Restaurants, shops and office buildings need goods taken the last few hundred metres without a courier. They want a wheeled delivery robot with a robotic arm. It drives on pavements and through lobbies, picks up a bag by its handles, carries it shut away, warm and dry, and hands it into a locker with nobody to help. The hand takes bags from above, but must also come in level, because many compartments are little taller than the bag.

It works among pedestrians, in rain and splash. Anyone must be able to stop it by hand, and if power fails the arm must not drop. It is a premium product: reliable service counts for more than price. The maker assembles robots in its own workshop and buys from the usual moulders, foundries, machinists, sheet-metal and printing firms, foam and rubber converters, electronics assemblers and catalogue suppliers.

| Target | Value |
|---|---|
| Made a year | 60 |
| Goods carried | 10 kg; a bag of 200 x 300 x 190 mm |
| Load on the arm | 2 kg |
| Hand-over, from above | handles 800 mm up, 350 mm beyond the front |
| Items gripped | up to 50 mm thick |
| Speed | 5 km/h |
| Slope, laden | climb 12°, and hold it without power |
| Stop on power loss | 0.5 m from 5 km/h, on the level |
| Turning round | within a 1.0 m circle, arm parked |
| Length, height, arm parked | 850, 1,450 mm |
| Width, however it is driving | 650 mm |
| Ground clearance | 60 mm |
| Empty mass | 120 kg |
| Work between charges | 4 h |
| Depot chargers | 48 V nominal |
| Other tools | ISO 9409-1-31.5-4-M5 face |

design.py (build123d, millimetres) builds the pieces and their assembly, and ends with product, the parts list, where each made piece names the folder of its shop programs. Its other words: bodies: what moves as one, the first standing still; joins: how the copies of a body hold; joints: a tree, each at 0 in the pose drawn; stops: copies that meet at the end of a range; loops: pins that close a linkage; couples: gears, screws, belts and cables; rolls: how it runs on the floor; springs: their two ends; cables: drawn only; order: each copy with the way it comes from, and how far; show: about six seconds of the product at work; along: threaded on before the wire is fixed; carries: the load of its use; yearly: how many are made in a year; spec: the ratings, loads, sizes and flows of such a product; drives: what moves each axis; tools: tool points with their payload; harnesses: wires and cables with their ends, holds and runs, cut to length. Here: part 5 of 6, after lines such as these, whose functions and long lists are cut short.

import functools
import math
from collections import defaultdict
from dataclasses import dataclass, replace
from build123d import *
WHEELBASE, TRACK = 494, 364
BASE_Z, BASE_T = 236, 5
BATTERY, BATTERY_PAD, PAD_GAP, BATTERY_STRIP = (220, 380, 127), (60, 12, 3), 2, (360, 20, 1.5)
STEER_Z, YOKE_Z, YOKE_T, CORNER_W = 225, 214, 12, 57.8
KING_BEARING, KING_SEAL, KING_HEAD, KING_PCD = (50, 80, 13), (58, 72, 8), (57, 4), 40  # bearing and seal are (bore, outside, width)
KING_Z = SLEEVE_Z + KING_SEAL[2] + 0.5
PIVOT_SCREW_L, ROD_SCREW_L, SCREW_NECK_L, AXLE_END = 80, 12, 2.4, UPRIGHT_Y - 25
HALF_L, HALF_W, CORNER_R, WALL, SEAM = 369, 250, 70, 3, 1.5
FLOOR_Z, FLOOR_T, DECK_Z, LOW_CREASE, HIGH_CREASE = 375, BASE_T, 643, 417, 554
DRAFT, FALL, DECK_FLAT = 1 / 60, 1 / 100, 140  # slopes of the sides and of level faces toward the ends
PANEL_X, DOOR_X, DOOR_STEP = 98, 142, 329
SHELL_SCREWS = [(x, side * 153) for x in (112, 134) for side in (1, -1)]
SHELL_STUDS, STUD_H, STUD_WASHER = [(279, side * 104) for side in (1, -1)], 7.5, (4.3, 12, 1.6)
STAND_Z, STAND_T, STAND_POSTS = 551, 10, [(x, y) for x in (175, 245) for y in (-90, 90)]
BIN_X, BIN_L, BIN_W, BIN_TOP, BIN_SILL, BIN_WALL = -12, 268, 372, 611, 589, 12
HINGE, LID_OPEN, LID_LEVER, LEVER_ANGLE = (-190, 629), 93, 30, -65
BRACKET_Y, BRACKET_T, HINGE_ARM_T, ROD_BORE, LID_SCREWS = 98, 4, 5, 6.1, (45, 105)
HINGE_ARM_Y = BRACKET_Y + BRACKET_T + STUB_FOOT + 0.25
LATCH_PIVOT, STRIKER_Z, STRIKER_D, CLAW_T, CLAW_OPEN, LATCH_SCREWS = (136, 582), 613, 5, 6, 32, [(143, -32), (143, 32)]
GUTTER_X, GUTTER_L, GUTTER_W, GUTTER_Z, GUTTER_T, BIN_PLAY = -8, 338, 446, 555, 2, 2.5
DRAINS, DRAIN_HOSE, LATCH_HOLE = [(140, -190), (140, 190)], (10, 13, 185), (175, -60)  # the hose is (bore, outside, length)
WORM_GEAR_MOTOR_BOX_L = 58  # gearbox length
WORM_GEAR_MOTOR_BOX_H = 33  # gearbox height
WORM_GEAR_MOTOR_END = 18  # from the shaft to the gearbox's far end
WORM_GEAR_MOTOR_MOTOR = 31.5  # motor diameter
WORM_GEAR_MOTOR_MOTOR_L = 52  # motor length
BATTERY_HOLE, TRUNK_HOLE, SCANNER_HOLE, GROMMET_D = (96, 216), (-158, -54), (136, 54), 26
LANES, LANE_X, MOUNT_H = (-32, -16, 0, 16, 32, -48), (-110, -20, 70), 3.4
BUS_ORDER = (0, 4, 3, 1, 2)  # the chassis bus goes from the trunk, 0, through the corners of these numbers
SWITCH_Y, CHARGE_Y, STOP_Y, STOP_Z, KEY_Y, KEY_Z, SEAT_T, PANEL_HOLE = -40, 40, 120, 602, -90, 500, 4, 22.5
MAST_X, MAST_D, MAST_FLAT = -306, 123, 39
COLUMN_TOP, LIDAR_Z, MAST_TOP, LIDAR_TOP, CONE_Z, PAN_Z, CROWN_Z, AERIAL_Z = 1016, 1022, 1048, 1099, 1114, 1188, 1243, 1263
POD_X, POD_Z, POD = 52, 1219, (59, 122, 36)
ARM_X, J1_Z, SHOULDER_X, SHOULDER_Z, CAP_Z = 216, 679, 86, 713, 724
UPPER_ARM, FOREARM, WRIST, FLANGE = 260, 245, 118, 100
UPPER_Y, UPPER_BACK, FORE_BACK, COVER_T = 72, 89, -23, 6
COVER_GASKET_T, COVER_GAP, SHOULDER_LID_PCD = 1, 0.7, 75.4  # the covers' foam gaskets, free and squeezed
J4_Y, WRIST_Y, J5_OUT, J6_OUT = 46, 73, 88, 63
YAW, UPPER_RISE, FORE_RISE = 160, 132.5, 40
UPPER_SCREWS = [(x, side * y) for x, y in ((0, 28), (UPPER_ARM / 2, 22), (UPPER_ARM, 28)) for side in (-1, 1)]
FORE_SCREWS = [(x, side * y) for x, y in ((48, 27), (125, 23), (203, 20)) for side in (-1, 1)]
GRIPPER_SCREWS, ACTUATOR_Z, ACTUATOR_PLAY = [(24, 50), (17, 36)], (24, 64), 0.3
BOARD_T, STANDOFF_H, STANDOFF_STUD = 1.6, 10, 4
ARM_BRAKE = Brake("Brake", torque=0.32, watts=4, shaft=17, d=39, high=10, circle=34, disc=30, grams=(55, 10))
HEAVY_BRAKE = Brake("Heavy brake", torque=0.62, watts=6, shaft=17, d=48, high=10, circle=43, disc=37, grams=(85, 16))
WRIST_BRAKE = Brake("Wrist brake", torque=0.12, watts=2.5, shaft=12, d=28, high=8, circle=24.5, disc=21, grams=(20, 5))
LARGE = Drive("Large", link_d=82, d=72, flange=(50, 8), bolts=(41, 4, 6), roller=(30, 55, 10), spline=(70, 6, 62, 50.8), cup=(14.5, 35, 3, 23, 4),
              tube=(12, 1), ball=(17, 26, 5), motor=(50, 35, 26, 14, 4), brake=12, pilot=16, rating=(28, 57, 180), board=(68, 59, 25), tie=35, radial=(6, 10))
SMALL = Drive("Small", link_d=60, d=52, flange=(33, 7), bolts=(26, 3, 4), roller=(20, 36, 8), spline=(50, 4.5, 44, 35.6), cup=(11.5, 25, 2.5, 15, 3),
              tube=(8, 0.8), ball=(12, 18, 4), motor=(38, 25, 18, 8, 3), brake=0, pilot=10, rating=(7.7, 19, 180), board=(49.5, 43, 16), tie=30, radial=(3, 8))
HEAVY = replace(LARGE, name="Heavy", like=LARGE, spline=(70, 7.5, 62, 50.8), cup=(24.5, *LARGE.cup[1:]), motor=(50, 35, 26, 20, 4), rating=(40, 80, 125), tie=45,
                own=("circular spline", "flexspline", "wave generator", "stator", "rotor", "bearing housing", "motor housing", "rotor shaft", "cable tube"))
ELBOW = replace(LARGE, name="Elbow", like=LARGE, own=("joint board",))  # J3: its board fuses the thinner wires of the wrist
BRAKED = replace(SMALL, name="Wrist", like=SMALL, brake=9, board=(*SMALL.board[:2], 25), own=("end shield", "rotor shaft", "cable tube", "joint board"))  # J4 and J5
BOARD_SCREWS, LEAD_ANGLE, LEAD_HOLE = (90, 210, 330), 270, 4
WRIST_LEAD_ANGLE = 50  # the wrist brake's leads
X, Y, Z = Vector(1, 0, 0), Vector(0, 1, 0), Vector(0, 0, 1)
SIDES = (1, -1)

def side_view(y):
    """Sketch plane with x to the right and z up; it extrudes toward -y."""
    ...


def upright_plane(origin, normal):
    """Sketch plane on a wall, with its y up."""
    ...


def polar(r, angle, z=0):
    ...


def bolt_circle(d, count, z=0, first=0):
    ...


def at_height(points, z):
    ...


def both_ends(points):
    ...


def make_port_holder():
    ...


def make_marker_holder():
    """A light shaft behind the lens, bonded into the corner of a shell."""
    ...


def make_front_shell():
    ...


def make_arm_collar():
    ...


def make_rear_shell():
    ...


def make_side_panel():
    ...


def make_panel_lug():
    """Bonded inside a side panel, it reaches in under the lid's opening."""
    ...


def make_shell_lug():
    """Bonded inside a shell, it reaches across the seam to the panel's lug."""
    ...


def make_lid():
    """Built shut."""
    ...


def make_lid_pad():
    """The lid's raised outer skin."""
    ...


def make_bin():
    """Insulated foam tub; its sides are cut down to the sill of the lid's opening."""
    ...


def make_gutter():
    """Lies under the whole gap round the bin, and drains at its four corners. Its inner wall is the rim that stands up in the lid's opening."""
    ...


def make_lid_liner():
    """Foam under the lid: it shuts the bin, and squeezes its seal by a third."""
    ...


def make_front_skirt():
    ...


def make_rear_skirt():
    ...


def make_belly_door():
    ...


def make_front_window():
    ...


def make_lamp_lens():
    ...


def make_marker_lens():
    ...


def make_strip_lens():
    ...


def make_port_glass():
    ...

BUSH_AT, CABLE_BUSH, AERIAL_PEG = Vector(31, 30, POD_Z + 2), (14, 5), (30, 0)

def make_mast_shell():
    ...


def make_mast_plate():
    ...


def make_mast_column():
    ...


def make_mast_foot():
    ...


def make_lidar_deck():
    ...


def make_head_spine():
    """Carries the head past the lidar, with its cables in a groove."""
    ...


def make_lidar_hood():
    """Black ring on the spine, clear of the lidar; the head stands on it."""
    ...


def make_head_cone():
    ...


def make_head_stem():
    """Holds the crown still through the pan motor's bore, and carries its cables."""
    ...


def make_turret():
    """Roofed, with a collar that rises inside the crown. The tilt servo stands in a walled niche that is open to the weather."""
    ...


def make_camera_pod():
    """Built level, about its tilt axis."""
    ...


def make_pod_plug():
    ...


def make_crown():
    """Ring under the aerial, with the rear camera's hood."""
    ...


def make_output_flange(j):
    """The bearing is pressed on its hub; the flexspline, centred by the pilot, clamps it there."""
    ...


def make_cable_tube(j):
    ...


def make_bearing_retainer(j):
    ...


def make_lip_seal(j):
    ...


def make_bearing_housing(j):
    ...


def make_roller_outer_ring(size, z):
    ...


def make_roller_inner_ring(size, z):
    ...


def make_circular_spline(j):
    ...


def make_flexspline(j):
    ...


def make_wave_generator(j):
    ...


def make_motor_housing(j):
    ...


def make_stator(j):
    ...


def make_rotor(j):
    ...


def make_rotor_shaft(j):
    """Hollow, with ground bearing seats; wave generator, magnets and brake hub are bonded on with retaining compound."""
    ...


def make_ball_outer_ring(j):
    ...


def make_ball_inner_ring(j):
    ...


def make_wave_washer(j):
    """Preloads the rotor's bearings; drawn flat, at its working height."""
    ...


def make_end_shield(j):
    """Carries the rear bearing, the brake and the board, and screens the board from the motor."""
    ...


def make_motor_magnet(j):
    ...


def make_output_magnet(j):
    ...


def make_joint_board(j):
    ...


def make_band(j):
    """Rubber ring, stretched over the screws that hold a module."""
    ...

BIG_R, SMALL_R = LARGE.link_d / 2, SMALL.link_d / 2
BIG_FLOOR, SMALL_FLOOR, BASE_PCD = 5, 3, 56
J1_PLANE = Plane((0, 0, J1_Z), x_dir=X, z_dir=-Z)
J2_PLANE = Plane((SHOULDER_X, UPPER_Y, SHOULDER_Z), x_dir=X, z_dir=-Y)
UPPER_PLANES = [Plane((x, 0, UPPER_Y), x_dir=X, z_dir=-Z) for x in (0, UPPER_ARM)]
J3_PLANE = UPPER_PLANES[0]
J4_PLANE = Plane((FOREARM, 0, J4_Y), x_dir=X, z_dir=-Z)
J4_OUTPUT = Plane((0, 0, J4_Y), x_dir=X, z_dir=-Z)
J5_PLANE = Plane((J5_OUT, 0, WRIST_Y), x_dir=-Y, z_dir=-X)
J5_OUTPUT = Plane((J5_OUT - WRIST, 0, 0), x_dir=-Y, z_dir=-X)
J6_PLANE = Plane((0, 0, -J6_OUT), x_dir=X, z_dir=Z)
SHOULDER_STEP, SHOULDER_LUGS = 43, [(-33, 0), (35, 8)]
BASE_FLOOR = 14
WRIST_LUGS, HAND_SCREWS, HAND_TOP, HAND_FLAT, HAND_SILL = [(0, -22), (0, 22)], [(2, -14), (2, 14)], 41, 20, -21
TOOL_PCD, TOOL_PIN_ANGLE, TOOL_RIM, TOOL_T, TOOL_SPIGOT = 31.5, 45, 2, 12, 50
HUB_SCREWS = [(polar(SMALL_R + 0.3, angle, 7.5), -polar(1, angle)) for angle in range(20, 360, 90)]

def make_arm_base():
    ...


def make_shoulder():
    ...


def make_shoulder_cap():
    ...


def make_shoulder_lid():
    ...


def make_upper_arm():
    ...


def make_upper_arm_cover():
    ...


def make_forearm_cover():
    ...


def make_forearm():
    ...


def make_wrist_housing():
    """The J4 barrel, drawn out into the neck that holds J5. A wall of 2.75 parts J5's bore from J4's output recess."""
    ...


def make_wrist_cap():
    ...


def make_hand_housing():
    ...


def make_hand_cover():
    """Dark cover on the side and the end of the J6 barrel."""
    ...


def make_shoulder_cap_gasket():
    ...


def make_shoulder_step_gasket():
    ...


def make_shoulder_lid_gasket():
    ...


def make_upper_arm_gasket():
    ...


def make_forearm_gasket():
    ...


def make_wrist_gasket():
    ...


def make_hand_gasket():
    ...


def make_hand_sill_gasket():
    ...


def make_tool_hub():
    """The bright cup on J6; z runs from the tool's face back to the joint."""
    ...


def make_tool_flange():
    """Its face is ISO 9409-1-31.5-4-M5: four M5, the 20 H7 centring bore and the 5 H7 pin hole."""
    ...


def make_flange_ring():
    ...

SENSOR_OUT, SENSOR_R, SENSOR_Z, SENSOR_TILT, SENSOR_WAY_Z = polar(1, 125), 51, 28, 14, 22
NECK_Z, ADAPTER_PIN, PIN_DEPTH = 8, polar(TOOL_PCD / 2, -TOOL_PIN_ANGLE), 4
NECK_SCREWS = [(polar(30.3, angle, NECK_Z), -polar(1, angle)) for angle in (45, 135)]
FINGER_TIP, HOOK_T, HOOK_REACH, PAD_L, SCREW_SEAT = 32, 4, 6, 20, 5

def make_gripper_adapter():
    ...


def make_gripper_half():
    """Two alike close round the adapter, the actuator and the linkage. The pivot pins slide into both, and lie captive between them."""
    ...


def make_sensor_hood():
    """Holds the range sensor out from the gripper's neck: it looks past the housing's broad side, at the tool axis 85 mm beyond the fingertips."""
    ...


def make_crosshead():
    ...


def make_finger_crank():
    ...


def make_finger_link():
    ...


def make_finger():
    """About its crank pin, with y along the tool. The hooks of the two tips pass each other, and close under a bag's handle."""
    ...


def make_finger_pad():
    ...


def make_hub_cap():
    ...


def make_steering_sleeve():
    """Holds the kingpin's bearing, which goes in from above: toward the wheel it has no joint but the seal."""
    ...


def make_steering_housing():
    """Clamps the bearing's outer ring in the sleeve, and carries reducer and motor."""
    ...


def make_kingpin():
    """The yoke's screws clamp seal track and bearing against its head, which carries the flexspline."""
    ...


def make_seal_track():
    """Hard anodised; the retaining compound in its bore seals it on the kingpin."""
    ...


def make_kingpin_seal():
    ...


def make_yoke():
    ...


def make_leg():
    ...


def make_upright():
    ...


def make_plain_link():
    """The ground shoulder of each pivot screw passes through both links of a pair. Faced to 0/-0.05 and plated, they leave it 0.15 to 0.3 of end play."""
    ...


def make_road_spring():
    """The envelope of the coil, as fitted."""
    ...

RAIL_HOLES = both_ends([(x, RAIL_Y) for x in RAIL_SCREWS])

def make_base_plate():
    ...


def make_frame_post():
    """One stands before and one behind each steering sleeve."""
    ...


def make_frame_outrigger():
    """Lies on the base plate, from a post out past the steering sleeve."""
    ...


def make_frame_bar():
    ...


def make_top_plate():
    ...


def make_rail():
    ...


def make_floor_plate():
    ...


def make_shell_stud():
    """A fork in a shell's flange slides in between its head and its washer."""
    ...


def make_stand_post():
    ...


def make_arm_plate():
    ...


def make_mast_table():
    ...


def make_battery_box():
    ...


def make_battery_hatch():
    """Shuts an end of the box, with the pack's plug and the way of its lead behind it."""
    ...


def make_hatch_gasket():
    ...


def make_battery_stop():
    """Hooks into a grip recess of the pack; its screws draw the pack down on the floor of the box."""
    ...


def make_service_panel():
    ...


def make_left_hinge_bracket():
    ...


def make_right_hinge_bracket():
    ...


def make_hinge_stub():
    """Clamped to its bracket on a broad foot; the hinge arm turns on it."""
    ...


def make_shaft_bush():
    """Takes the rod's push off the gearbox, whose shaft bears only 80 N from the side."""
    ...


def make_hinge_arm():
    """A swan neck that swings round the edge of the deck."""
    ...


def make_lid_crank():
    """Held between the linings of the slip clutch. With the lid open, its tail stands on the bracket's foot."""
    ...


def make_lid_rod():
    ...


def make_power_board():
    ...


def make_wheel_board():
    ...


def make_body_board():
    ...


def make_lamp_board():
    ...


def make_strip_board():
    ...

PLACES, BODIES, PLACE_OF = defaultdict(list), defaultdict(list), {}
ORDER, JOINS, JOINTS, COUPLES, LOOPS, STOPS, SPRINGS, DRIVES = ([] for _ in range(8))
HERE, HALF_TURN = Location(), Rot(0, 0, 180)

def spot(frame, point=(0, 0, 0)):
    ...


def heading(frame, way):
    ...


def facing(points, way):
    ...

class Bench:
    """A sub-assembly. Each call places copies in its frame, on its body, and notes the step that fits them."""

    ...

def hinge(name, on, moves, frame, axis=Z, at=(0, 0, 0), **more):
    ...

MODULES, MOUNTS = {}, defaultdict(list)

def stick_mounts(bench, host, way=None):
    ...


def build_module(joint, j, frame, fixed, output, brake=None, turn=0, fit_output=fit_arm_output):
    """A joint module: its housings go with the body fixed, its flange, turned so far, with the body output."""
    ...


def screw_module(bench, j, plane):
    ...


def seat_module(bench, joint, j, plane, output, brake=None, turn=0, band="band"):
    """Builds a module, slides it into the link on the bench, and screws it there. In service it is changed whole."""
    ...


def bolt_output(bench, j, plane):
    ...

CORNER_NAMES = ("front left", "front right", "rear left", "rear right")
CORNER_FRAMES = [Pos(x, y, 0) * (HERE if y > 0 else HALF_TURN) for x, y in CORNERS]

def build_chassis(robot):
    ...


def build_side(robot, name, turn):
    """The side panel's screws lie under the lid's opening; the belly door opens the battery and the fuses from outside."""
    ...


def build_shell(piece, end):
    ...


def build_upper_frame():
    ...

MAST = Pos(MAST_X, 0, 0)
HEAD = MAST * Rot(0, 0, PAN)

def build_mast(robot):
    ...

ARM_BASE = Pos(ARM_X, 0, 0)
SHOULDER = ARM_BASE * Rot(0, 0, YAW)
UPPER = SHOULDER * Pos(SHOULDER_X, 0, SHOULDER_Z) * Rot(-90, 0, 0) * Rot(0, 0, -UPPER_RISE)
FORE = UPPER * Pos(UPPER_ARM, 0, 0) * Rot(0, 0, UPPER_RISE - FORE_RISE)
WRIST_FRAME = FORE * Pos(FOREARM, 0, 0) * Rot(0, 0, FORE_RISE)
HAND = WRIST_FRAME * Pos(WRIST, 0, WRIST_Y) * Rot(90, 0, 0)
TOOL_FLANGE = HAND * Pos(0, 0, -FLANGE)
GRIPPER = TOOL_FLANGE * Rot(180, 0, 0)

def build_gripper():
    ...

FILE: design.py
def build_arm():
    """The ranges are those of the arm alone; the controller keeps it clear of body, lid and mast."""
    hinge("J1", "chassis", "shoulder", ARM_BASE * J1_PLANE.location, range=[YAW - 180 - 175, YAW - 180 + 175])
    hinge("J2", "shoulder", "upper arm", SHOULDER * J2_PLANE.location, range=[90 - UPPER_RISE - 120, 90 - UPPER_RISE + 120])
    hinge("J3", "upper arm", "forearm", FORE * J3_PLANE.location, -Z, range=[FORE_RISE - UPPER_RISE - 150, FORE_RISE - UPPER_RISE + 150])
    hinge("J4", "forearm", "wrist", FORE * J4_PLANE.location, range=[FORE_RISE - 178, FORE_RISE + 178])
    hinge("J5", "wrist", "hand", WRIST_FRAME * J5_PLANE.location, range=[-178, 178])
    hinge("J6", "hand", "tool", HAND * J6_PLANE.location, range=[-180, 180])

    arm = Bench("arm", ARM_BASE)
    arm.take(build_module("J1", LARGE, ARM_BASE * J1_PLANE.location, "chassis", "shoulder", ARM_BRAKE, -YAW))
    shoulder = arm.on(SHOULDER, "shoulder")
    stick_mounts(shoulder, shoulder.put("Shoulder", way=Z), Z)
    bolt_output(shoulder, LARGE, J1_PLANE)
    seat_module(shoulder, "J2", HEAVY, J2_PLANE, "upper arm", HEAVY_BRAKE, turn=UPPER_RISE)
    upper = arm.on(UPPER, "upper arm")
    stick_mounts(upper, upper.put("Upper arm", way=Z))
    bolt_output(upper, LARGE, UPPER_PLANES[0])

    fore = Bench("forearm", FORE, "forearm")
    stick_mounts(fore, fore.put("Forearm"))
    seat_module(fore, "J3", ELBOW, J3_PLANE, "upper arm", ARM_BRAKE, turn=UPPER_RISE - FORE_RISE)
    seat_module(fore, "J4", BRAKED, J4_PLANE, "wrist", WRIST_BRAKE, turn=-FORE_RISE)
    upper.take(fore, -Z, 40)
    bolt_output(upper, LARGE, UPPER_PLANES[1])

    wrist = arm.on(WRIST_FRAME, "wrist")
    stick_mounts(wrist, wrist.put("Wrist housing", way=Z), Z)
    bolt_output(wrist, SMALL, J4_OUTPUT)
    seat_module(wrist, "J5", BRAKED, J5_PLANE, "hand", WRIST_BRAKE, band="white band")
    hand = arm.on(HAND, "hand")
    stick_mounts(hand, hand.put("Hand housing", way=X), X)
    bolt_output(hand, SMALL, J5_OUTPUT)
    seat_module(hand, "J6", SMALL, J6_PLANE, "tool")  # no brake: tool and load are centred on this axis
    flange = Bench("tool hub", TOOL_FLANGE, "tool")
    flange.put("Flange ring", way=Z, glue=flange.put("Tool hub"))
    tool = arm.on(HAND, "tool")
    tool.take(flange, -Z)
    bolt_output(tool, SMALL, J6_PLANE)
    face = arm.on(TOOL_FLANGE, "tool")
    face.put("Tool flange", way=-Z)
    for mouth, way in HUB_SCREWS:
        face.screws("Sunk", 3, 10, [mouth], -way)

    grip = arm.on(GRIPPER, "tool")
    mount = Bench("gripper adapter", GRIPPER, "tool")
    adapter = mount.put("Gripper adapter")
    mount.put("Diamond pin", Plane(ADAPTER_PIN + Z * PIN_DEPTH, x_dir=ADAPTER_PIN, z_dir=-Z).location, -Z, 20, press=adapter)
    mount.put("Wrist grommet", Pos(0, 0, -4), Z, 30, snap=adapter)
    grip.take(mount, Z)
    grip.screws("Cap", 5, 16, bolt_circle(TOOL_PCD, 4, 8), Z)
    grip.take(build_gripper(), Y)
    grip.put("Gripper half", HALF_TURN, -Y)
    for turn in (HERE, HALF_TURN):
        grip.on(GRIPPER * turn).tapping([(x, SCREW_SEAT, z) for x, z in GRIPPER_SCREWS], Y, "Long tapping screw", 40)
        for mouth, way in NECK_SCREWS:
            grip.on(GRIPPER * turn).screws("Sunk", 3, 10, [mouth], -way)

    shoulder.put("Shoulder step gasket", upright_plane((SHOULDER_STEP - COVER_GASKET_T, 0, CAP_Z), X).location, Z, glue="Shoulder-1")
    hand.put("Hand sill gasket", Pos(0, 0, HAND_SILL), X, glue="Hand housing-1")
    hand.put("Hand gasket", Plane.YZ.offset(HAND_FLAT).location, X, glue="Hand housing-1")
    for bench, link, piece, gasket, place, screws in (
        (shoulder, "Shoulder", "Shoulder cap", "Shoulder cap gasket", Pos(0, 0, CAP_Z), SHOULDER_LUGS),
        (shoulder, "Shoulder", "Shoulder lid", "Shoulder lid gasket", side_view(-BIG_R).location * Pos(SHOULDER_X, SHOULDER_Z), both_ends([(SHOULDER_LID_PCD / 2, 0)])),
        (upper, "Upper arm", "Upper arm cover", "Upper arm gasket", Pos(0, 0, UPPER_BACK), UPPER_SCREWS),
        (arm.on(FORE, "forearm"), "Forearm", "Forearm cover", "Forearm gasket", Pos(0, 0, FORE_BACK) * Rot(180, 0, 0), FORE_SCREWS),
        (wrist, "Wrist housing", "Wrist cap", "Wrist gasket", Pos(0, 0, WRIST_Y + SMALL_R + 0.5), WRIST_LUGS),
    ):
        bench.on(bench.frame * place).put(gasket, way=Z, glue=f"{link}-1")
        cover = bench.on(bench.frame * place * Pos(0, 0, COVER_GAP))
        cover.put(piece, way=Z)
        cover.screws("Cap", 2.5, 10, at_height(screws, 3), Z, sunk=25)
    hand.put("Hand cover", way=X)
    hand.screws("Cap", 2.5, 10, at_height(HAND_SCREWS, HAND_TOP + 2), Z)
    return arm


def build_robot():
    robot = Bench("robot")
    build_chassis(robot)
    robot.take(build_upper_frame(), Z)
    robot.screws("Button", 6, 45, at_height(RAIL_HOLES, FLOOR_Z), Z)
    for piece in ("Stud washer", "Shell stud"):
        robot.put_all(piece, [Pos(x, y, FLOOR_Z) for x, y in both_ends(SHELL_STUDS)], Z)
    robot.screws("Button", 4, 12, at_height(both_ends(SHELL_STUDS), FLOOR_Z + STUD_H), Z)
    for piece, end in zip(("Front shell", "Rear shell"), SIDES):
        robot.take(build_shell(piece, end), X * end, 320)
        robot.screws("Button", 4, 10, [(end * x, y, FLOOR_Z + WALL + (x + 2 - PANEL_X) * FALL) for x, y in SHELL_SCREWS], Z, sunk=100)  # through the bin's opening
    for x, y in both_ends(DRAINS):  # they end outside the waist, over the skirts
        robot.lay("Drain hose", "threaded", Pos(x, y, GUTTER_Z - DRAIN_HOSE[2]), press="Gutter-1")
    build_mast(robot)
    base = robot.on(ARM_BASE)
    base.put("Arm base", way=Z, travel=120)
    base.screws("Button", 6, 25, bolt_circle(BASE_PCD, 4, STAND_Z + BASE_FLOOR, 45), Z, sunk=120)  # down the empty bore
    base.take(build_arm(), Z)
    screw_module(base, LARGE, J1_PLANE)
    base.lay("Large white band", "threaded", J1_PLANE.location)  # it waits on the shoulder's skirt, and is rolled down over the screws
    for name, turn in (("left", HERE), ("right", HALF_TURN)):
        build_side(robot, name, turn)
    tub = Bench("bin", Pos(BIN_X, 0, 0))
    tub.put("Bin seal", way=Z, glue=tub.put("Bin", rests="Floor plate-1"))  # it lifts out, for washing and to reach computer and body board
    robot.take(tub)
    robot.by_way_of(Z * 232, -Y * 450)

    lid = Bench("lid", Pos(HINGE[0], 0, HINGE[1]) * Rot(0, -LID_OPEN, 0) * Pos(-HINGE[0], 0, -HINGE[1]), "lid")
    lid.put("Lid pad", Pos(BIN_X, 0, DECK_Z), Z, glue=lid.put("Lid"))
    lid.put("Striker pin", facing([(LATCH_PIVOT[0], -12, STRIKER_Z)], Y)[0], Y, 30, glue="Lid-1")
    robot.on(lid.frame).take(lid, X, 100)
    for side in SIDES:
        robot.on(lid.frame, "lid").tapping([(HINGE[0] + x, side * (HINGE_ARM_Y + HINGE_ARM_T), HINGE[1] + 3) for x in LID_SCREWS], Y * side, "Long tapping screw", 15)
    robot.on(lid.frame, "lid").put("Lid liner", Pos(BIN_X, 0, 0), -Z, 50, glue="Lid-1")
    ORDER.extend(robot.steps)


build_robot()


# ---------------------------------------------------------------- Wiring

# Rail          Source                                         Feeds
# 48 V, 25 A    battery, 30 A fuse, relay K1 (power switch)    logic converter, relay K2
# 48 V drive    relays K2 and K3 in series; K4 ends precharge  four wheel boards (10 A fuses), drive converter
# 24 V, 40 A    drive converter                                21.4 A at most, 31.4 A for a second: the arm, and each corner's steering and brake (2.85 A, 5 A fuses)
# 24 V arm      12 A time-lag fuse, AWG16 to J3                six joints, five brakes; moves are planned to 240 W, and to 480 W for a second
# 24 V wrist    4 A fuse on J3's board, AWG22 to J6            J4 to J6; behind J6's 0.75 A fuse the gripper (AWG26) and the range sensor (AWG30)
# 24 V brakes   a 0.75 A fuse on each brake's own board        brake coils, 0.35 A at most (AWG28)
# 12 V, 15 A    logic converter                                body board, computer, lamps
# 12 V drive    relays K1 and K2 of the body board, in series  lid motor, latch, head servos (1.5 A fuse)
#
# CAN, 1 Mbit/s  From the computer's terminated port, in one line                                To the terminator
# chassis        body board, trunk, out to each wheel board and back (steering on a 0.28 m stub)  on the power board
# arm            J1 to J6 (gripper and range sensor on a 0.24 m stub)                            on J6's board
# head           pan motor                                                                       in the tilt servo
#
# Load                      Driver or input                     Harness
# stop buttons              four contacts: one for each relay   stop lead to body board J9, then the trunk;
#                           of the two drive rails              every drive is then dead, and every brake shuts
# hub motors, Hall sensors  wheel board J2                      hub lead, through the steering axis
# wheel brakes              wheel board J2; they shut unpowered hub lead
# steering and arm motors   joint board J3; angle sensors on it motor leads; supply and CAN by the bus from board to board
# brakes of J1 to J5        joint board J4; they shut unpowered brake leads
# gripper, range sensor     their own drivers, on CAN           tool bus, sensor lead
# lid motor, lamps          body board J4, J5 to J7             lid lead, lamp leads
# latch and its switch      body board J10                      latch lead
# aerial                    computer: receiver and modem        two coaxial cables in the head loom
# pan and tilt servos       their own drivers, on CAN           head loom
# cameras, scanner, lidar   computer: USB, and Ethernet with PoE  camera, scanner and lidar cables, head loom

FREE_LENGTHS = {  # from each end or hold to the next, in the order of the runs
    "Large motor leads": [22],
    "brake leads": [14],
    "Small motor leads": [10],
    "Wrist motor leads": [19],
    "latch lead": [150, 91, 91, 240, 155],
    "stop lead": [90, 180, 120, 158, 90, 283, 265],
    "front left hub lead": [91, 105, 171, 85, 125],
    "front left steering bus": [120, 85],
    "corner supply": [90, 90],
    "front right hub lead": [91, 105, 171, 85, 80],
    "front right steering bus": [145, 130],
    "rear left hub lead": [91, 105, 171, 85, 80],
    "rear left steering bus": [145, 130],
    "rear right hub lead": [91, 105, 171, 85, 125],
    "rear right steering bus": [120, 85],
    "battery lead": [170, 200],
    "logic converter leads": [150],
    "drive converter input": [100],
    "drive converter output": [100],
    "panel loom": [100, 150, 115, 95, 100],
    "trunk": [110, 260],
    "computer supply": [100, 91, 91, 85],
    "lid lead": [100, 135],
    "front camera cable": [115],
    "left camera cable": [145, 52],
    "right camera cable": [145, 52],
    "scanner cable": [41, 205, 80],
    "front lamp lead": [95, 91, 91, 130, 260],
    "front lamp link 1": [110],
    "front lamp link 2": [75, 183, 95],
    "front lamp link 3": [115],
    "rear lamp lead": [90, 180],
    "rear lamp link 1": [120, 243, 130],
    "mast lamp lead": [300, 160],
    "mast lamp link 1": [160],
    "lidar cable": [580, 250, 91, 91, 68],
    "head loom": [75, 75, 85, 80, 91, 91, 250, 195, 175, 192, 162, 205, 100, 90, 90, 55, 85, 32, 140, 72, 36, 55],
    "arm supply": [100, 91, 91, 180, 80],
    "shoulder bus": [50, 135, 105],
    "upper arm bus": [50, 191, 115, 175, 50],
    "forearm bus": [86, 105, 85],
    "wrist bus": [36, 125, 29],
    "hand bus": [36, 109, 65],
    "tool bus": [39, 100, 25],
    "sensor lead": [65],
    "arm lead": [130],
}
HARNESSES = []


class Harness:
    """Ends and holds are given in the coordinates of the copy that they are on."""

    def __init__(self, name, after, like=None):
        self.lengths = iter(FREE_LENGTHS.get(like or name, ()))
        self.ends, self.holds, self.runs, self.leads, self.cables = {}, {}, [], [], []
        HARNESSES.append({"name": name, "after": after, "ends": self.ends, "holds": self.holds, "runs": self.runs, "wires": self.leads, "cables": self.cables})

    def plug(self, key, board, ref, **more):
        self.ends[key] = {"board": board, "ref": ref, "keyed": "printed sleeve", **more}
        return key

    def end(self, key, copy, by, at, out, row, **more):
        place = PLACE_OF[copy]
        self.ends[key] = {"on": copy, "by": by, "at": spot(place, at), "out": heading(place, out), "row": heading(place, row), **more}
        return key

    def inline(self, key, at, out, mate, **more):
        self.ends[key] = {"by": "Mini-Fit 2x2", **HIGH_CURRENT, "at": list(at), "out": list(out), "row": list(X), "mates": mate, **more}
        return key

    def hold(self, place, at, along, **how):
        key = f"h{len(self.holds) + 1}"
        self.holds[key] = {**how, "at": spot(place, at), "along": heading(place, along)}
        return key

    def grip(self, copy, at=(0, 0, BOARD_T / 2), along=Z):
        return self.hold(PLACE_OF[copy], at, along, by=copy)

    def tie(self, host, number, bundle, **more):
        mount = MOUNTS[host][number]
        return self.hold(PLACE_OF[mount], (0, 0, MOUNT_H + bundle / 2), X, tie=mount, **more)

    def lane(self, number, bundle):
        """The ties on the floor plate under the bin, rear one first."""
        return [self.hold(HERE, (x, LANES[number], FLOOR_Z + bundle / 2), X, tie="Floor plate-1") for x in LANE_X]

    def post(self, number, z, bundle):
        return self.hold(PLACE_OF[f"Stand post-{number}"], (-10 - bundle / 2, 0, z), Z, tie=f"Stand post-{number}")

    def run(self, *stops, **more):
        via = []
        for stop in stops[:-1]:
            via += [stop, next(self.lengths, 0)] if isinstance(stop, str) else [list(stop)]
        self.runs.append({"via": via + [stops[-1]], **more})

    def wire(self, first, second, cores):
        """Pin to pin; a core is (net, size and colour, amps)."""
        self.leads += [[net, f"{first}.{pin}", f"{second}.{pin}", kind, amps] for pin, (net, kind, amps) in enumerate(cores, 1)]

    def cable(self, first, second, kind, d, amps):
        self.cables.append({"kind": kind, "d": d, "from": first, "to": second, "amps": amps})


def led(frame, *points):
    return [spot(frame, point) for point in points]


def pair(plus, minus, gauge, amps, colour="red"):
    return [(plus, f"AWG{gauge} PTFE flex {colour}", amps), (minus, f"AWG{gauge} PTFE flex black", amps)]


def phases(gauge, amps):
    return [(net, f"AWG{gauge} PTFE flex {colour}", amps) for net, colour in zip("UVW", ("yellow", "green", "blue"))]


def can(*ends):
    """A bus pair; ends are the endings of its nets' names, at the first and the second plug."""
    return [(">".join(net + end for end in ends), f"AWG28 PTFE flex {colour}", 0.05) for net, colour in (("CANH", "white"), ("CANL", "blue"))]


CAN = can("")
STOP_LOOP = [(net, "AWG24 PTFE flex violet", 0.05) for net in ("COIL_MAIN", "COIL_A", "COIL_MAIN", "COIL_B")]
ARM_PLUG = (ARM_X - 30, -45, 515)  # under the arm plate, so that the arm comes off whole
CAMERA_CABLE, DEPTH_CABLE = ("4x0.05 screened robot cable", 2.2, 0.2), ("2x0.2 screened robot cable with three twisted pairs for SuperSpeed", 2.8, 0.4)
HIGH_CURRENT = {"amps": 12, "mm2": 1.35}  # Mini-Fit Plus and Micro-Fit+ contacts for AWG16
WRIST_CONTACT = {"amps": 4, "mm2": 0.34}  # CLIK-Mate of 2 mm pitch


def wire_module(joint, module):
    j = module["size"]
    leads = Harness(f"{joint} motor leads", module["board"], f"{(j.like or j).name} motor leads" if j is not BRAKED else "Wrist motor leads")
    winding = leads.end("motor", module["stator"], "lead", polar(j.lead_r - 0.8, LEAD_ANGLE, j.end_z - 2), Z, X, pitch=1.2 if j.large else 0.9)
    leads.run(winding, leads.plug("pads", module["board"], "J3"), cover="sleeve")
    leads.wire("motor", "pads", phases(22, 5.3) if j.large else phases(26, 1.5))
    if module["brake"]:
        leads = Harness(f"{joint} brake leads", module["board"], "brake leads")
        brake, angle = module["brake"], 90 if j.large else WRIST_LEAD_ANGLE
        coil = leads.end("coil", module["coil"], "lead", polar(min(brake.d, ARM_BRAKE.d) / 2, angle, 0.6 * brake.high), polar(1, angle), polar(1, angle - 90), pitch=0.9)
        leads.run(coil, leads.plug("pads", module["board"], "J4"))
        leads.wire("coil", "pads", pair("+24V_BRAKE", "BRAKE", 28, round(brake.watts / 24, 2)))


def wire_corner(number, name, frame):
    steer, board = MODULES[f"{name} steer"], f"Wheel board-{number}"
    under_bar = 4 * ("right" in name) + 2 * ("rear" in name)

    hub = Harness(f"{name} hub lead", board)
    clip, groove, grommet = hub.grip(f"Cable clip-{number}", (-11, 0, 3.7), Y), hub.tie("Yoke", number - 1, 4.9), hub.grip(steer["grommet"])
    axle = hub.end("motor", f"Hub stator-{number}", "lead", (0, 0, AXLE_END), -Z, X)
    hub.run(axle, *led(frame, (0, -104, 108)), clip, *led(frame, (0, -117, YOKE_Z - 5), (0, -106, YOKE_Z + 6)), groove, cover="sleeve")
    hub.run(groove, *led(frame, (0, -4, YOKE_Z + 7), (0, 0, 268)), grommet)
    hub.run(grommet, *led(frame, (0, -15, 336)), hub.tie("Frame bar", under_bar, 4.3), hub.plug("drive", board, "J2", fitted_in_place=True), cover="ties")
    halls = [(f"HALL_{net}", kind, 0.01) for net, kind, _ in phases(28, 0)]
    plus, minus = pair("+12V", "GND", 28, 0.03)
    supply, release = pair("+24V_BRAKE", "BRAKE", 28, 0.35, "violet")
    hub.wire("motor", "drive", [*halls, plus, supply, *phases(18, 6), minus, release])

    bus = Harness(f"{name} steering bus", board)
    bus.run(bus.plug("steering", steer["board"], "J1"), *led(frame, (-24, 27, 329), (-31, 5, 335), (-24, -24, 329)), bus.tie("Frame bar", under_bar + 1, 2.7), bus.plug("wheel", board, "J3"), cover="twisted")
    bus.wire("wheel", "steering", pair("+24V", "GND", 20, 2.5) + CAN)

    feed, before = Harness(f"{name} supply", board, "corner supply"), BUS_ORDER[BUS_ORDER.index(number) - 1]
    feed.run(feed.plug("power", "Power board-1", f"J{5 + number}"), feed.tie("Base plate", 3 + number, 4.1), feed.plug("wheel", board, "J1"), cover="twisted")
    feed.wire("power", "wheel", pair(f"+48V_{number}>+48V", "GND", 18, 5, "orange") + pair(f"+24V_{number}>+24V", "GND", 20, 2.85) + can(f"_{before}", "") + can(f"_{number}", ""))


def wire_chassis():
    power = "Power board-1"
    pack = Harness("battery lead", "@right battery stop")
    pack.run(pack.end("battery", "Battery-1", "XT60", (BATTERY_HOLE[0] - 10, BATTERY[1] / 2, 70), Y, X), (*BATTERY_HOLE, BASE_Z), (100, 198, 266), pack.tie("Base plate", 0, 9.2),
             (80, 92, 285), (22, 70, 314), pack.plug("power", power, "J1"))
    pack.wire("battery", "power", [("GND", "AWG12 silicone black", 25), ("BATTERY", "AWG12 silicone red", 25)])

    logic = Harness("logic converter leads", "Logic converter-1")
    logic.run(logic.end("converter", "Logic converter-1", "lead", (-32, -32, 16), -Y, X), (-30, 80, 296), logic.plug("power", power, "J4"), cover="ties")
    logic.wire("converter", "power", pair("+48V_LOGIC", "GND", 18, 2, "orange") + pair("+12V_RAW", "GND", 18, 7, "yellow"))
    for name, x, ref, cores in (("input", 24, "J5", pair("+48V_SERVO", "GND", 14, 11, "orange")), ("output", -24, "J11", 2 * pair("+24V_RAW", "GND", 12, 10.7))):
        drive = Harness(f"drive converter {name}", "Drive converter-1")
        drive.run(drive.end("converter", "Drive converter-1", "lead", (x, 32, 16), Y, X), (x, -110, 285), drive.plug("power", power, ref), cover="ties")
        drive.wire("converter", "power", cores)

    panel = Harness("panel loom", "@service panel")
    near, far = panel.tie("Base plate", 1, 4.4), panel.tie("Base plate", 2, 4.4)
    panel.run(panel.plug("coils", power, "J3"), (-84, 12, 284), near)
    panel.run(panel.plug("charge", power, "J2"), (-66, 46, 300), (-100, 16, 268), near)
    panel.run(near, far, cover="braid")
    for key, copy, by, depth, y in (("switch", "Power switch-1", "screw", 28, SWITCH_Y), ("socket", "Charge socket-1", "solder", 18, CHARGE_Y)):
        panel.run(far, (-280, y / 4, 266), panel.end(key, copy, by, (0, 0, -depth), -Z, Y, pitch=8))
    panel.wire("coils", "switch", pair("KEY", "COIL_MAIN", 24, 0.1, "orange"))
    panel.wire("charge", "socket", pair("CHARGE", "GND", 14, 20)[::-1])

    trunk = Harness("trunk", "@upper frame")
    trunk.run(trunk.plug("power", power, "J10", **HIGH_CURRENT), (-84, -22, 296), trunk.tie("Base plate", 3, 5.2), (*TRUNK_HOLE, 300), (*TRUNK_HOLE, 400), (-178, -52, 432),
              trunk.plug("body", "Body board-1", "J1", **HIGH_CURRENT), cover="twisted")
    trunk.wire("power", "body", pair("+12V", "GND", 18, 7, "yellow") + pair("+24V", "GND", 16, 10) + can("_0", "") + STOP_LOOP)


def lamp_chain(name, after, boards, ways):
    """Short leads from each lamp's second socket to the next lamp."""
    for k, (first, second, way) in enumerate(zip(boards, boards[1:], ways), 1):
        link = Harness(f"{name} link {k}", after)
        link.run(link.plug("out", first, "J2"), *way(link), link.plug("in", second, "J1"), cover="twisted")
        link.wire("out", "in", pair("+12V", "RETURN", 26, 0.36))


def wire_body():
    body, computer = "Body board-1", "Computer-1"
    feed = Harness("computer supply", computer)
    feed.run(feed.plug("body", body, "J3"), (-172, -10, 416), *feed.lane(1, 3.9), feed.end("computer", computer, "Micro-Fit 2x4", (-53, LANES[1], 9), -X, Y), cover="twisted")
    feed.wire("body", "computer", pair("+12V", "GND", 18, 4.2, "yellow") + CAN + can("_ARM") + can("_HEAD"))

    lid, tags = Harness("lid lead", "@left hinge bracket"), WORM_GEAR_MOTOR_END - WORM_GEAR_MOTOR_BOX_L - WORM_GEAR_MOTOR_MOTOR_L - 8
    motor = lid.end("motor", "Worm gear motor tags-1", "solder", (tags, 0, -WORM_GEAR_MOTOR_BOX_H / 2), -X, Y, pitch=0.66 * WORM_GEAR_MOTOR_MOTOR)
    lid.run(lid.plug("body", body, "J4"), lid.post(7, 110, 1.8), (-305, 84, 545), motor, cover="twisted")
    lid.wire("body", "motor", pair("LID_A", "LID_B", 22, 1.2))

    latch = Harness("latch lead", "Latch case-1")
    latch.run(latch.plug("body", body, "J10"), (-172, -26, 432), *latch.lane(0, 2.1), (132, -34, 400), (150, 8, 520), latch.tie("Arm plate", 0, 2.1), (162, -46, 530),
              (*LATCH_HOLE, STAND_Z), (160, -58, BIN_SILL), latch.end("latch", "Latch case-1", "lead", (148, -24, 586), -Y, X), cover="twisted")
    latch.wire("body", "latch", pair("LATCH_A", "LATCH_B", 26, 0.5) + pair("LID_SHUT", "GND", 26, 0.01, "white"))

    stop = Harness("stop lead", "@rear shell")
    fork = stop.post(5, 100, 4.2)
    stop.run(stop.plug("body", body, "J9"), fork, (-240, 125, 520), (-278, 124, 540), stop.end("rear", "Stop button-2", "screw", (0, 0, -30), -Z, X, pitch=3), cover="twisted")
    stop.run(fork, (-194, 97, 430), (-208, 98, 392), stop.tie("Floor plate", 2, 3.4), (-210, 40, 377.5), (-210, -40, 377.5), stop.tie("Floor plate", 3, 3.4),  # under the body board
             (-198, -104, 380), (-178, -122, 380), stop.tie("Floor plate", 4, 3.4), stop.tie("Floor plate", 5, 3.4),  # under the bin, outside its skid
             (165, -140, 398), (190, -158, 470), (222, -168, 540), stop.end("front", "Stop button-1", "screw", (0, 0, -30), -Z, X, pitch=3), cover="twisted")
    contacts = STOP_LOOP + [(net, "AWG24 PTFE flex grey", 0.12) for net in ("+12V_AUX", "COIL_C", "+12V_AUX", "COIL_D")]
    for pin in (1, 3, 5, 7):  # each contact of the rear button is in series with one of the front button
        (supply, kind, amps), (coil, _, _) = contacts[pin - 1:pin + 1]
        stop.leads += [[supply, f"body.{pin}", f"rear.{pin}", kind, amps], [f"{coil}_STOP", f"rear.{pin + 1}", f"front.{pin}", kind, amps],
                       [coil, f"body.{pin + 1}", f"front.{pin + 1}", kind, amps]]

    for k, (name, at, out) in enumerate((("front", (35, 0, 52), Z), ("left", (12, 55, 10), Y), ("right", (12, -55, 10), -Y))):
        usb = Harness(f"{name} camera cable", "@front shell")
        ties = [usb.tie("Floor plate", k - 1, 2.2)] if k else []
        usb.run(usb.end("camera", f"Camera-{k + 1}", "JST SH 4", (0, -8, -7), -Z, X), *ties, usb.end("computer", computer, "USB-C", at, out, X))
        usb.cable("camera", "computer", *CAMERA_CABLE)

    scan = Harness("scanner cable", "@upper frame")
    scan.run(scan.end("scanner", "Scanner-1", "lead", (-35, 0, 10), -X, Y), scan.tie("Top plate", 0, 3), (*SCANNER_HOLE, FLOOR_Z), scan.post(2, 85, 3),
             scan.end("computer", computer, "USB-C", (-35, 40, 52), Z, Y))
    scan.cable("scanner", "computer", "USB cable", 3, 0.4)

    front, lamps = Harness("front lamp lead", "@front shell"), [f"Lamp board-{k}" for k in (1, 3, 4, 2)]
    front.run(front.plug("body", body, "J5"), (-172, 20, 406), *front.lane(4, 1.6), (118, 62, 380), (145, 84, 386), front.post(2, 30, 1.6), (172, 110, 428), (230, 135, 450),
              front.plug("lamp", lamps[0], "J1"), cover="twisted")
    front.wire("body", "lamp", pair("+12V_AUX>+12V", "FRONT>RETURN", 26, 0.48))
    lamp_chain("front lamp", "@front shell", lamps, [lambda _: [(330, 180, 450)], lambda link: [link.tie("Front shell", 0, 1.6), (352, 0, 438), link.tie("Front shell", 1, 1.6)], lambda _: [(330, -180, 450)]])

    rear, lamps = Harness("rear lamp lead", "@rear shell"), ["Lamp board-5", "Lamp board-6"]
    rear.run(rear.plug("body", body, "J6"), (-262, 45, 410), rear.post(7, 60, 1.6), (-300, 170, 462), rear.plug("lamp", lamps[0], "J1"), cover="twisted")
    rear.wire("body", "lamp", pair("+12V_AUX>+12V", "REAR>RETURN", 26, 0.24))
    lamp_chain("rear lamp", "@rear shell", lamps, [lambda link: [link.tie("Rear shell", 0, 1.6), (-352, 0, 438), link.tie("Rear shell", 1, 1.6)]])


def wire_mast():
    body, computer = "Body board-1", "Computer-1"
    strips = Harness("mast lamp lead", "@mast column")
    strips.run(strips.plug("body", body, "J7"), (-300, -10, 470), (-334, 26, 535), (-332, 29, 572), strips.tie("Mast column", 0, 1.6), (-316, 34, 730),
               strips.plug("lamp", "Strip board-1", "J1"), cover="twisted")
    strips.wire("body", "lamp", pair("+12V_AUX>+12V", "MAST>RETURN", 26, 0.48))
    lamp_chain("mast lamp", "@mast column", ["Strip board-1", "Strip board-2"], [lambda _: led(MAST, (-14, 36, 742), (-32, 16, 742), (-32, -16, 748), (-14, -36, 756))])

    lidar = Harness("lidar cable", "Lidar base-1")
    lidar.run(lidar.end("lidar", "Lidar base-1", "lead", (0, 0, LIDAR_Z), -Z, X), (MAST_X, 0, STAND_Z), (MAST_X + 18, 0, 524), lidar.tie("Mast table", 0, 3.6), (-165, 0, 500), (-156, 0, 400), *lidar.lane(2, 3.6),
              lidar.end("computer", computer, "RJ45", (-53, LANES[2], 9), -X, Y))
    lidar.cable("lidar", "computer", "Cat6", 3.6, 0.2)

    head = Harness("head loom", "@mast column")  # its upper ends are threaded and plugged as each part of the head goes on
    rear, centre, front = head.lane(3, 5.3)
    low, middle, high = (head.tie("Mast column", k, 5.8) for k in (1, 2, 3))
    table, fork = head.tie("Mast table", 1, 5.6), head.tie("Lidar base", 0, 5.6, after="Lidar hood-1")
    stem = head.grip("Stem grommet-1", (0, 0, 3))
    for key, by, y, z in (("depth port", "USB-C", 16, 7), ("rear port", "USB-C", 30, 7), ("receiver", "SMA", 42, 7), ("modem", "SMA", 23, 17)):
        head.run(head.end(key, computer, by, (-53, y, z), -X, Y), front)
    head.run(front, centre, rear, (-156, 16, 400), (-165, 16, 500), table, cover="ties")
    head.run(head.plug("body", body, "J8"), (-205, 22, 505), table, cover="twisted")
    head.run(table, (-322, 18, 528), (-336, 8, 555), low, middle, high, *led(MAST, (-44, 0, 995), (-58.5, 0, 1030), (-60, 0, 1092), (-47, 0, 1107)), fork, stem, cover="ties")
    for key, angle in (("pan", 165), ("pan through", 195)):
        socket = head.end(key, "Pan motor-1", "JST GH 4", polar(30, angle, 6), polar(1, angle), polar(1, angle + 90), after="@head cone")
        head.run(fork, *led(MAST, polar(20, angle, 1130), polar(44, angle, 1152)), socket)
    head.run(stem, *led(HEAD, (5, 2, 1214)), head.end("tilt", "Tilt servo-1", "JST GH 4", (-24.5, 5, 0), -X, Y, after="@turret"))
    bush = head.grip("Turret grommet-1", (0, 0, CABLE_BUSH[1] / 2))
    head.run(stem, *led(HEAD, (0, 5, 1215), (10, 26, 1225)), bush, head.end("depth", "Depth camera-1", "USB-C", (POD[0] - 26, 33, 0), -X, Y, after="Depth camera-1"))
    ceiling = head.tie("Crown", 0, 4)
    head.run(stem, *led(MAST, (-1, 3, 1220), (8, 19, 1242), (27, 2, 1249), (16, -22, 1251)), ceiling)  # half a turn of slack: the crown is plugged and tied while held 65 mm up
    head.run(ceiling, *led(MAST, (-40, -6, 1256)), head.end("rear", "Camera-4", "JST SH 4", (0, -8, -7), -Z, X, after="Camera-4"))
    head.run(ceiling, *led(MAST, (-22, -16, 1253), (-34, -18, 1258)), head.end("aerial", "Aerial base-1", "U.FL", (-41, -12, 0), -Z, X, after="Aerial base-1", exit=[0.6, -0.8, 0]))
    head.run(ceiling, *led(MAST, (-30, -6, 1255)), head.end("cellular", "Aerial base-1", "U.FL", (-41, 18, 0), -Z, X, after="Aerial base-1", exit=[0, -1, 0]))
    head.wire("body", "pan", pair("+12V_HEAD", "GND", 26, 0.75, "yellow") + can("_HEAD"))
    head.wire("pan through", "tilt", pair("+12V_HEAD", "GND", 26, 0.25, "yellow") + can("_HEAD"))
    head.cable("depth", "depth port", *DEPTH_CABLE)
    head.cable("rear", "rear port", *CAMERA_CABLE)
    head.cable("aerial", "receiver", "coax", 1.8, 0.03)
    head.cable("cellular", "modem", "coax", 1.8, 0.1)


def through_axis(harness, joint, ref):
    """The stops from a socket of a joint board, over to the grommet in its middle, and along the cable tube."""
    module, side = MODULES[joint], 1 if ref == "J2" else -1
    j = module["size"]
    arch = [(side * 14, 23, 7), (side * 4, 10, 11)] if j.large else [(side * 8, 14, 7), (side * 2, 7, 12)]
    contact = HIGH_CURRENT if j.large else WRIST_CONTACT if j is BRAKED else {}  # J6 feeds the tool through a JST GH
    plug = harness.plug(joint, module["board"], ref, fitted_in_place=True, **contact, **({"after": module["grommet"]} if joint in ("J1", "J5") else {}))  # these two are plugged before they go in
    return [plug, *led(PLACE_OF[module["board"]], *arch), harness.grip(module["grommet"]), *led(module["frame"], (0, 0, 6))]

def wire_arm():
    heavy, light = pair("+24V", "GND", 16, 10) + CAN, pair("+24V", "GND", 22, 4) + CAN
    board = {joint: module["board"] for joint, module in MODULES.items()}

    feed, tail = Harness("arm supply", "@arm"), Harness("arm lead", "@J1 module")
    feed.run(feed.plug("body", "Body board-1", "J2", **HIGH_CURRENT), (-166, -34, 424), *feed.lane(5, 3.7), (135, -70, 385), feed.post(1, 90, 3.7),
             feed.inline("socket", ARM_PLUG, -Y, "arm lead.plug"), cover="twisted")
    feed.wire("body", "socket", heavy[:2] + can("_ARM", ""))
    tail.run(tail.inline("plug", ARM_PLUG, Y, "arm supply.socket", after="@arm"), (ARM_X, 0, 555), *led(PLACE_OF[board["J1"]], (-14, 22, 16)),
             tail.plug("J1", board["J1"], "J1", after=board["J1"], **HIGH_CURRENT), cover="twisted")
    tail.wire("plug", "J1", heavy)

    bus = Harness("shoulder bus", "@J2 module")
    bus.run(*through_axis(bus, "J1", "J2"), bus.tie("Shoulder", 0, 3.7), *led(SHOULDER, (38, -17, 731), (57, -33, 731), (68, -42, 736)), bus.plug("J2", board["J2"], "J1", **HIGH_CURRENT), cover="twisted")
    bus.wire("J1", "J2", heavy)

    bus = Harness("upper arm bus", "@forearm")
    bus.run(*through_axis(bus, "J2", "J2"), *led(UPPER, (18, 0, 86)), bus.tie("Upper arm", 0, 3.7), *led(UPPER, (UPPER_ARM / 2, 0, 81)), bus.tie("Upper arm", 1, 3.7),
            *led(UPPER, (UPPER_ARM - 18, 0, 86)), *through_axis(bus, "J3", "J1")[::-1], cover="twisted")
    bus.wire("J2", "J3", heavy)

    bus = Harness("forearm bus", "@J4 module")
    bus.run(bus.plug("J3", board["J3"], "J2", **WRIST_CONTACT), *led(FORE, (26, -22, -16), (45, -8, -9)), *[bus.tie("Forearm", k, 2.4) for k in (0, 1)], *led(FORE, (226, -15, -25)),
            bus.plug("J4", board["J4"], "J1", **WRIST_CONTACT), cover="twisted")
    bus.wire("J3", "J4", pair("+24V_OUT>+24V", "GND", 22, 4) + CAN)

    bus = Harness("wrist bus", "@J5 module")
    bus.run(*through_axis(bus, "J4", "J2"), *led(WRIST_FRAME, (-9, 7, WRIST_Y + 6)), bus.tie("Wrist housing", 0, 2.4), bus.plug("J5", board["J5"], "J1", **WRIST_CONTACT), cover="twisted")
    bus.wire("J4", "J5", light)

    bus = Harness("hand bus", "@J6 module")
    bus.run(*through_axis(bus, "J5", "J2"), bus.tie("Hand housing", 0, 2.4), *led(HAND, (15, 7, 18), (2, 17, 7), (-8, 15, 0)), bus.plug("J6", board["J6"], "J1", **WRIST_CONTACT), cover="twisted")
    bus.wire("J5", "J6", light)

    bus, actuator = Harness("tool bus", "@gripper"), "Finger actuator-1"
    bus.run(*through_axis(bus, "J6", "J2"), bus.grip("Wrist grommet-4"), bus.end("gripper", actuator, "JST GH 4", (2.2, 0, ACTUATOR_Z[0]), -Z, Y), cover="twisted")
    bus.wire("J6", "gripper", pair("+24V_OUT>+24V", "GND", 26, 0.6) + CAN)

    eye = Harness("sensor lead", "@range sensor")
    eye.run(eye.end("sensor", "Range sensor-1", "lead", (0, 0, 0), -Z, Y, pitch=0.7), *led(GRIPPER, *[SENSOR_OUT * r + Z * z for r, z in ((44, SENSOR_WAY_Z), (16, SENSOR_WAY_Z), (6, 16))]),
            eye.end("gripper", actuator, "JST SH 4", (-2.6, 0, ACTUATOR_Z[0]), -Z, Y))
    eye.wire("gripper", "sensor", [(net, kind.replace("28", "30"), 0.02) for net, kind, _ in pair("+24V", "GND", 28, 0) + CAN])


for entry in MODULES.items():
    wire_module(*entry)
for entry in zip(range(1, 5), CORNER_NAMES, CORNER_FRAMES):
    wire_corner(*entry)
wire_chassis()
wire_body()
wire_mast()
wire_arm()

# ---------------------------------------------------------------- Product


def copies(piece, shape):
    return [place * shape for place in PLACES[piece]]


def steering(*angles):
    return {f"{name} steer": angle for name, angle in zip(CORNER_NAMES, angles)}


def arm_pose(yaw, upper, fore, wrist=0):
    """Joint values from the arm's heading and the rise of its links."""
    return {"J1": YAW - yaw, "J2": upper - UPPER_RISE, "J3": upper - fore - UPPER_RISE + FORE_RISE, "J4": wrist - fore + FORE_RISE}


SPIN = math.degrees(math.atan2(WHEELBASE, TRACK))  # steering angle for a turn on the spot
RELEASE_CABLE = [([30 - HALF_L, KEY_Y, KEY_Z], [1, 0, 0]), ([-270, -135, 505], [1, -1, 0]), ([-130, -205, 515], [1, 0, 0]),
                 ([135, -205, 520], [1, 0, 0]), ([200, -135, 565], [0, 1, 0.6]), ([160, -82, BIN_SILL], [-1, 0.7, 0]), ([136, -24, 572], [0, 1, 0])]  # from the key lock to the latch

if __name__ == "__main__":
    assembly = Compound(children=[
        *copies("Front shell", make_front_shell()),  # Front shell
        *copies("Rear shell", make_rear_shell()),  # Rear shell
        *copies("Side panel", make_side_panel()),  # Side panel
        *copies("Front skirt", make_front_skirt()),  # Front skirt
        *copies("Rear skirt", make_rear_skirt()),  # Rear skirt
        *copies("Belly door", make_belly_door()),  # Belly door
        *copies("Lid", make_lid()),  # Lid
        *copies("Gutter", make_gutter()),  # Gutter
        *copies("Mast shell", make_mast_shell()),  # Mast shell
        *copies("Head cone", make_head_cone()),  # Head cone
        *copies("Turret", make_turret()),  # Turret
        *copies("Crown", make_crown()),  # Crown
        *copies("Camera pod", make_camera_pod()),  # Camera pod
        *copies("Sensor hood", make_sensor_hood()),  # Sensor hood
        *copies("Arm collar", make_arm_collar()),  # Arm collar
        *copies("Lid pad", make_lid_pad()),  # Lid pad
        *copies("Shoulder cap", make_shoulder_cap()),  # Shoulder cap
        *copies("Shoulder lid", make_shoulder_lid()),  # Shoulder lid
        *copies("Upper arm cover", make_upper_arm_cover()),  # Upper arm cover
        *copies("Forearm cover", make_forearm_cover()),  # Forearm cover
        *copies("Lidar hood", make_lidar_hood()),  # Lidar hood
        *copies("Wrist cap", make_wrist_cap()),  # Wrist cap
        *copies("Hand cover", make_hand_cover()),  # Hand cover
        *copies("Shoulder cap gasket", make_shoulder_cap_gasket()),  # Shoulder cap gasket
        *copies("Shoulder step gasket", make_shoulder_step_gasket()),  # Shoulder step gasket
        *copies("Shoulder lid gasket", make_shoulder_lid_gasket()),  # Shoulder lid gasket
        *copies("Upper arm gasket", make_upper_arm_gasket()),  # Upper arm gasket
        *copies("Forearm gasket", make_forearm_gasket()),  # Forearm gasket
        *copies("Wrist gasket", make_wrist_gasket()),  # Wrist gasket
        *copies("Hand gasket", make_hand_gasket()),  # Hand gasket
        *copies("Hand sill gasket", make_hand_sill_gasket()),  # Hand sill gasket
        *copies("Hub cap", make_hub_cap()),  # Hub cap
        *copies("Finger", make_finger()),  # Finger
        *copies("Marker holder", make_marker_holder()),  # Marker holder
        *copies("Port holder", make_port_holder()),  # Port holder
        *copies("Panel lug", make_panel_lug()),  # Panel lug
        *copies("Shell lug", make_shell_lug()),  # Shell lug
        *copies("Bin", make_bin()),  # Bin
        *copies("Lid liner", make_lid_liner()),  # Lid liner
        *copies("Front window", make_front_window()),  # Front window
        *copies("Port glass", make_port_glass()),  # Port glass
        *copies("Pod plug", make_pod_plug()),  # Pod plug
        *copies("Lamp lens", make_lamp_lens()),  # Lamp lens
        *copies("Marker lens", make_marker_lens()),  # Marker lens
        *copies("Strip lens", make_strip_lens()),  # Strip lens
        *copies("Finger pad", make_finger_pad()),  # Finger pad
        *copies("Flange ring", make_flange_ring()),  # Flange ring
        *copies("Arm base", make_arm_base()),  # Arm base
        *copies("Shoulder", make_shoulder()),  # Shoulder
        *copies("Upper arm", make_upper_arm()),  # Upper arm
        *copies("Forearm", make_forearm()),  # Forearm
        *copies("Wrist housing", make_wrist_housing()),  # Wrist housing
        *copies("Hand housing", make_hand_housing()),  # Hand housing
        *copies("Gripper half", make_gripper_half()),  # Gripper half
        *copies("Mast plate", make_mast_plate()),  # Mast plate
        *copies("Tool flange", make_tool_flange()),  # Tool flange
        *copies("Gripper adapter", make_gripper_adapter()),  # Gripper adapter
        *copies("Floor plate", make_floor_plate()),  # Floor plate
        *copies("Stand post", make_stand_post()),  # Stand post
        *copies("Arm plate", make_arm_plate()),  # Arm plate
        *copies("Mast table", make_mast_table()),  # Mast table
        *copies("Lidar deck", make_lidar_deck()),  # Lidar deck
        *copies("Head stem", make_head_stem()),  # Head stem
        *copies("Head spine", make_head_spine()),  # Head spine
        *copies("Mast foot", make_mast_foot()),  # Mast foot
        *copies("Shell stud", make_shell_stud()),  # Shell stud
        *copies("Tool hub", make_tool_hub()),  # Tool hub
        *copies("Yoke", make_yoke()),  # Yoke
        *copies("Leg", make_leg()),  # Leg
        *copies("Upright", make_upright()),  # Upright
        *copies("Steering sleeve", make_steering_sleeve()),  # Steering sleeve
        *copies("Steering housing", make_steering_housing()),  # Steering housing
        *copies("Kingpin", make_kingpin()),  # Kingpin
        *copies("Seal track", make_seal_track()),  # Seal track
        *copies("Kingpin outer ring", make_roller_outer_ring(KING_BEARING, KING_Z)),  # Kingpin outer ring
        *copies("Kingpin inner ring", make_roller_inner_ring(KING_BEARING, KING_Z)),  # Kingpin inner ring
        *copies("Kingpin seal", make_kingpin_seal()),  # Kingpin seal
        *copies("Finger crank", make_finger_crank()),  # Finger crank
        *copies("Finger link", make_finger_link()),  # Finger link
        *copies("Rail", make_rail()),  # Rail
        *copies("Mast column", make_mast_column()),  # Mast column
        *copies("Crosshead", make_crosshead()),  # Crosshead
        *copies("Hinge stub", make_hinge_stub()),  # Hinge stub
        *copies("Shaft bush", make_shaft_bush()),  # Shaft bush
        *copies("Base plate", make_base_plate()),  # Base plate
        *copies("Frame post", make_frame_post()),  # Frame post
        *copies("Frame outrigger", make_frame_outrigger()),  # Frame outrigger
        *copies("Frame bar", make_frame_bar()),  # Frame bar
        *copies("Top plate", make_top_plate()),  # Top plate
        *copies("Battery box", make_battery_box()),  # Battery box
        *copies("Battery hatch", make_battery_hatch()),  # Battery hatch
        *copies("Hatch gasket", make_hatch_gasket()),  # Hatch gasket
        *copies("Battery stop", make_battery_stop()),  # Battery stop
        *copies("Service panel", make_service_panel()),  # Service panel
        *copies("Plain link", make_plain_link()),  # Plain link
        *copies("Left hinge bracket", make_left_hinge_bracket()),  # Left hinge bracket
        *copies("Right hinge bracket", make_right_hinge_bracket()),  # Right hinge bracket
        *copies("Hinge arm", make_hinge_arm()),  # Hinge arm
        *copies("Lid crank", make_lid_crank()),  # Lid crank
        *copies("Lid rod", make_lid_rod()),  # Lid rod
        *copies("Road spring", make_road_spring()),  # Road spring
        *copies("Power board", make_power_board()),  # Power board
        *copies("Wheel board", make_wheel_board()),  # Wheel board
        *copies("Body board", make_body_board()),  # Body board
        *copies("Lamp board", make_lamp_board()),  # Lamp board
        *copies("Strip board", make_strip_board()),  # Strip board
        *copies("Large circular spline", make_circular_spline(LARGE)),  # Large circular spline
        *copies("Large flexspline", make_flexspline(LARGE)),  # Large flexspline
        *copies("Large wave generator", make_wave_generator(LARGE)),  # Large wave generator
        *copies("Large stator", make_stator(LARGE)),  # Large stator
        *copies("Large rotor", make_rotor(LARGE)),  # Large rotor
        *copies("Large roller outer ring", make_roller_outer_ring(LARGE.roller, LARGE.roller_z)),  # Large roller outer ring
        *copies("Large roller inner ring", make_roller_inner_ring(LARGE.roller, LARGE.roller_z)),  # Large roller inner ring
        *copies("Large ball outer ring", make_ball_outer_ring(LARGE)),  # Large ball outer ring
        *copies("Large ball inner ring", make_ball_inner_ring(LARGE)),  # Large ball inner ring
        *copies("Large motor magnet", make_motor_magnet(LARGE)),  # Large motor magnet
        *copies("Large output magnet", make_output_magnet(LARGE)),  # Large output magnet
        *copies("Large lip seal", make_lip_seal(LARGE)),  # Large lip seal
        *copies("Large wave washer", make_wave_washer(LARGE)),  # Large wave washer
        *copies("Large output flange", make_output_flange(LARGE)),  # Large output flange
        *copies("Large bearing retainer", make_bearing_retainer(LARGE)),  # Large bearing retainer
        *copies("Large bearing housing", make_bearing_housing(LARGE)),  # Large bearing housing
        *copies("Large motor housing", make_motor_housing(LARGE)),  # Large motor housing
        *copies("Large end shield", make_end_shield(LARGE)),  # Large end shield
        *copies("Large rotor shaft", make_rotor_shaft(LARGE)),  # Large rotor shaft
        *copies("Large cable tube", make_cable_tube(LARGE)),  # Large cable tube
        *copies("Large joint board", make_joint_board(LARGE)),  # Large joint board
        *copies("Large band", make_band(LARGE)),  # Large band
        *copies("Large white band", make_band(LARGE)),  # Large white band
        *copies("Small circular spline", make_circular_spline(SMALL)),  # Small circular spline
        *copies("Small flexspline", make_flexspline(SMALL)),  # Small flexspline
        *copies("Small wave generator", make_wave_generator(SMALL)),  # Small wave generator
        *copies("Small stator", make_stator(SMALL)),  # Small stator
        *copies("Small rotor", make_rotor(SMALL)),  # Small rotor
        *copies("Small roller outer ring", make_roller_outer_ring(SMALL.roller, SMALL.roller_z)),  # Small roller outer ring
        *copies("Small roller inner ring", make_roller_inner_ring(SMALL.roller, SMALL.roller_z)),  # Small roller inner ring
        *copies("Small ball outer ring", make_ball_outer_ring(SMALL)),  # Small ball outer ring
        *copies("Small ball inner ring", make_ball_inner_ring(SMALL)),  # Small ball inner ring
        *copies("Small motor magnet", make_motor_magnet(SMALL)),  # Small motor magnet
        *copies("Small output magnet", make_output_magnet(SMALL)),  # Small output magnet
        *copies("Small lip seal", make_lip_seal(SMALL)),  # Small lip seal
        *copies("Small wave washer", make_wave_washer(SMALL)),  # Small wave washer
        *copies("Small output flange", make_output_flange(SMALL)),  # Small output flange
        *copies("Small bearing retainer", make_bearing_retainer(SMALL)),  # Small bearing retainer
        *copies("Small bearing housing", make_bearing_housing(SMALL)),  # Small bearing housing
        *copies("Small motor housing", make_motor_housing(SMALL)),  # Small motor housing
        *copies("Small end shield", make_end_shield(SMALL)),  # Small end shield
        *copies("Small rotor shaft", make_rotor_shaft(SMALL)),  # Small rotor shaft
        *copies("Small cable tube", make_cable_tube(SMALL)),  # Small cable tube
        *copies("Small joint board", make_joint_board(SMALL)),  # Small joint board
        *copies("Small band", make_band(SMALL)),  # Small band
        *copies("Small white band", make_band(SMALL)),  # Small white band
        *copies("Heavy circular spline", make_circular_spline(HEAVY)),  # Heavy circular spline
        *copies("Heavy flexspline", make_flexspline(HEAVY)),  # Heavy flexspline
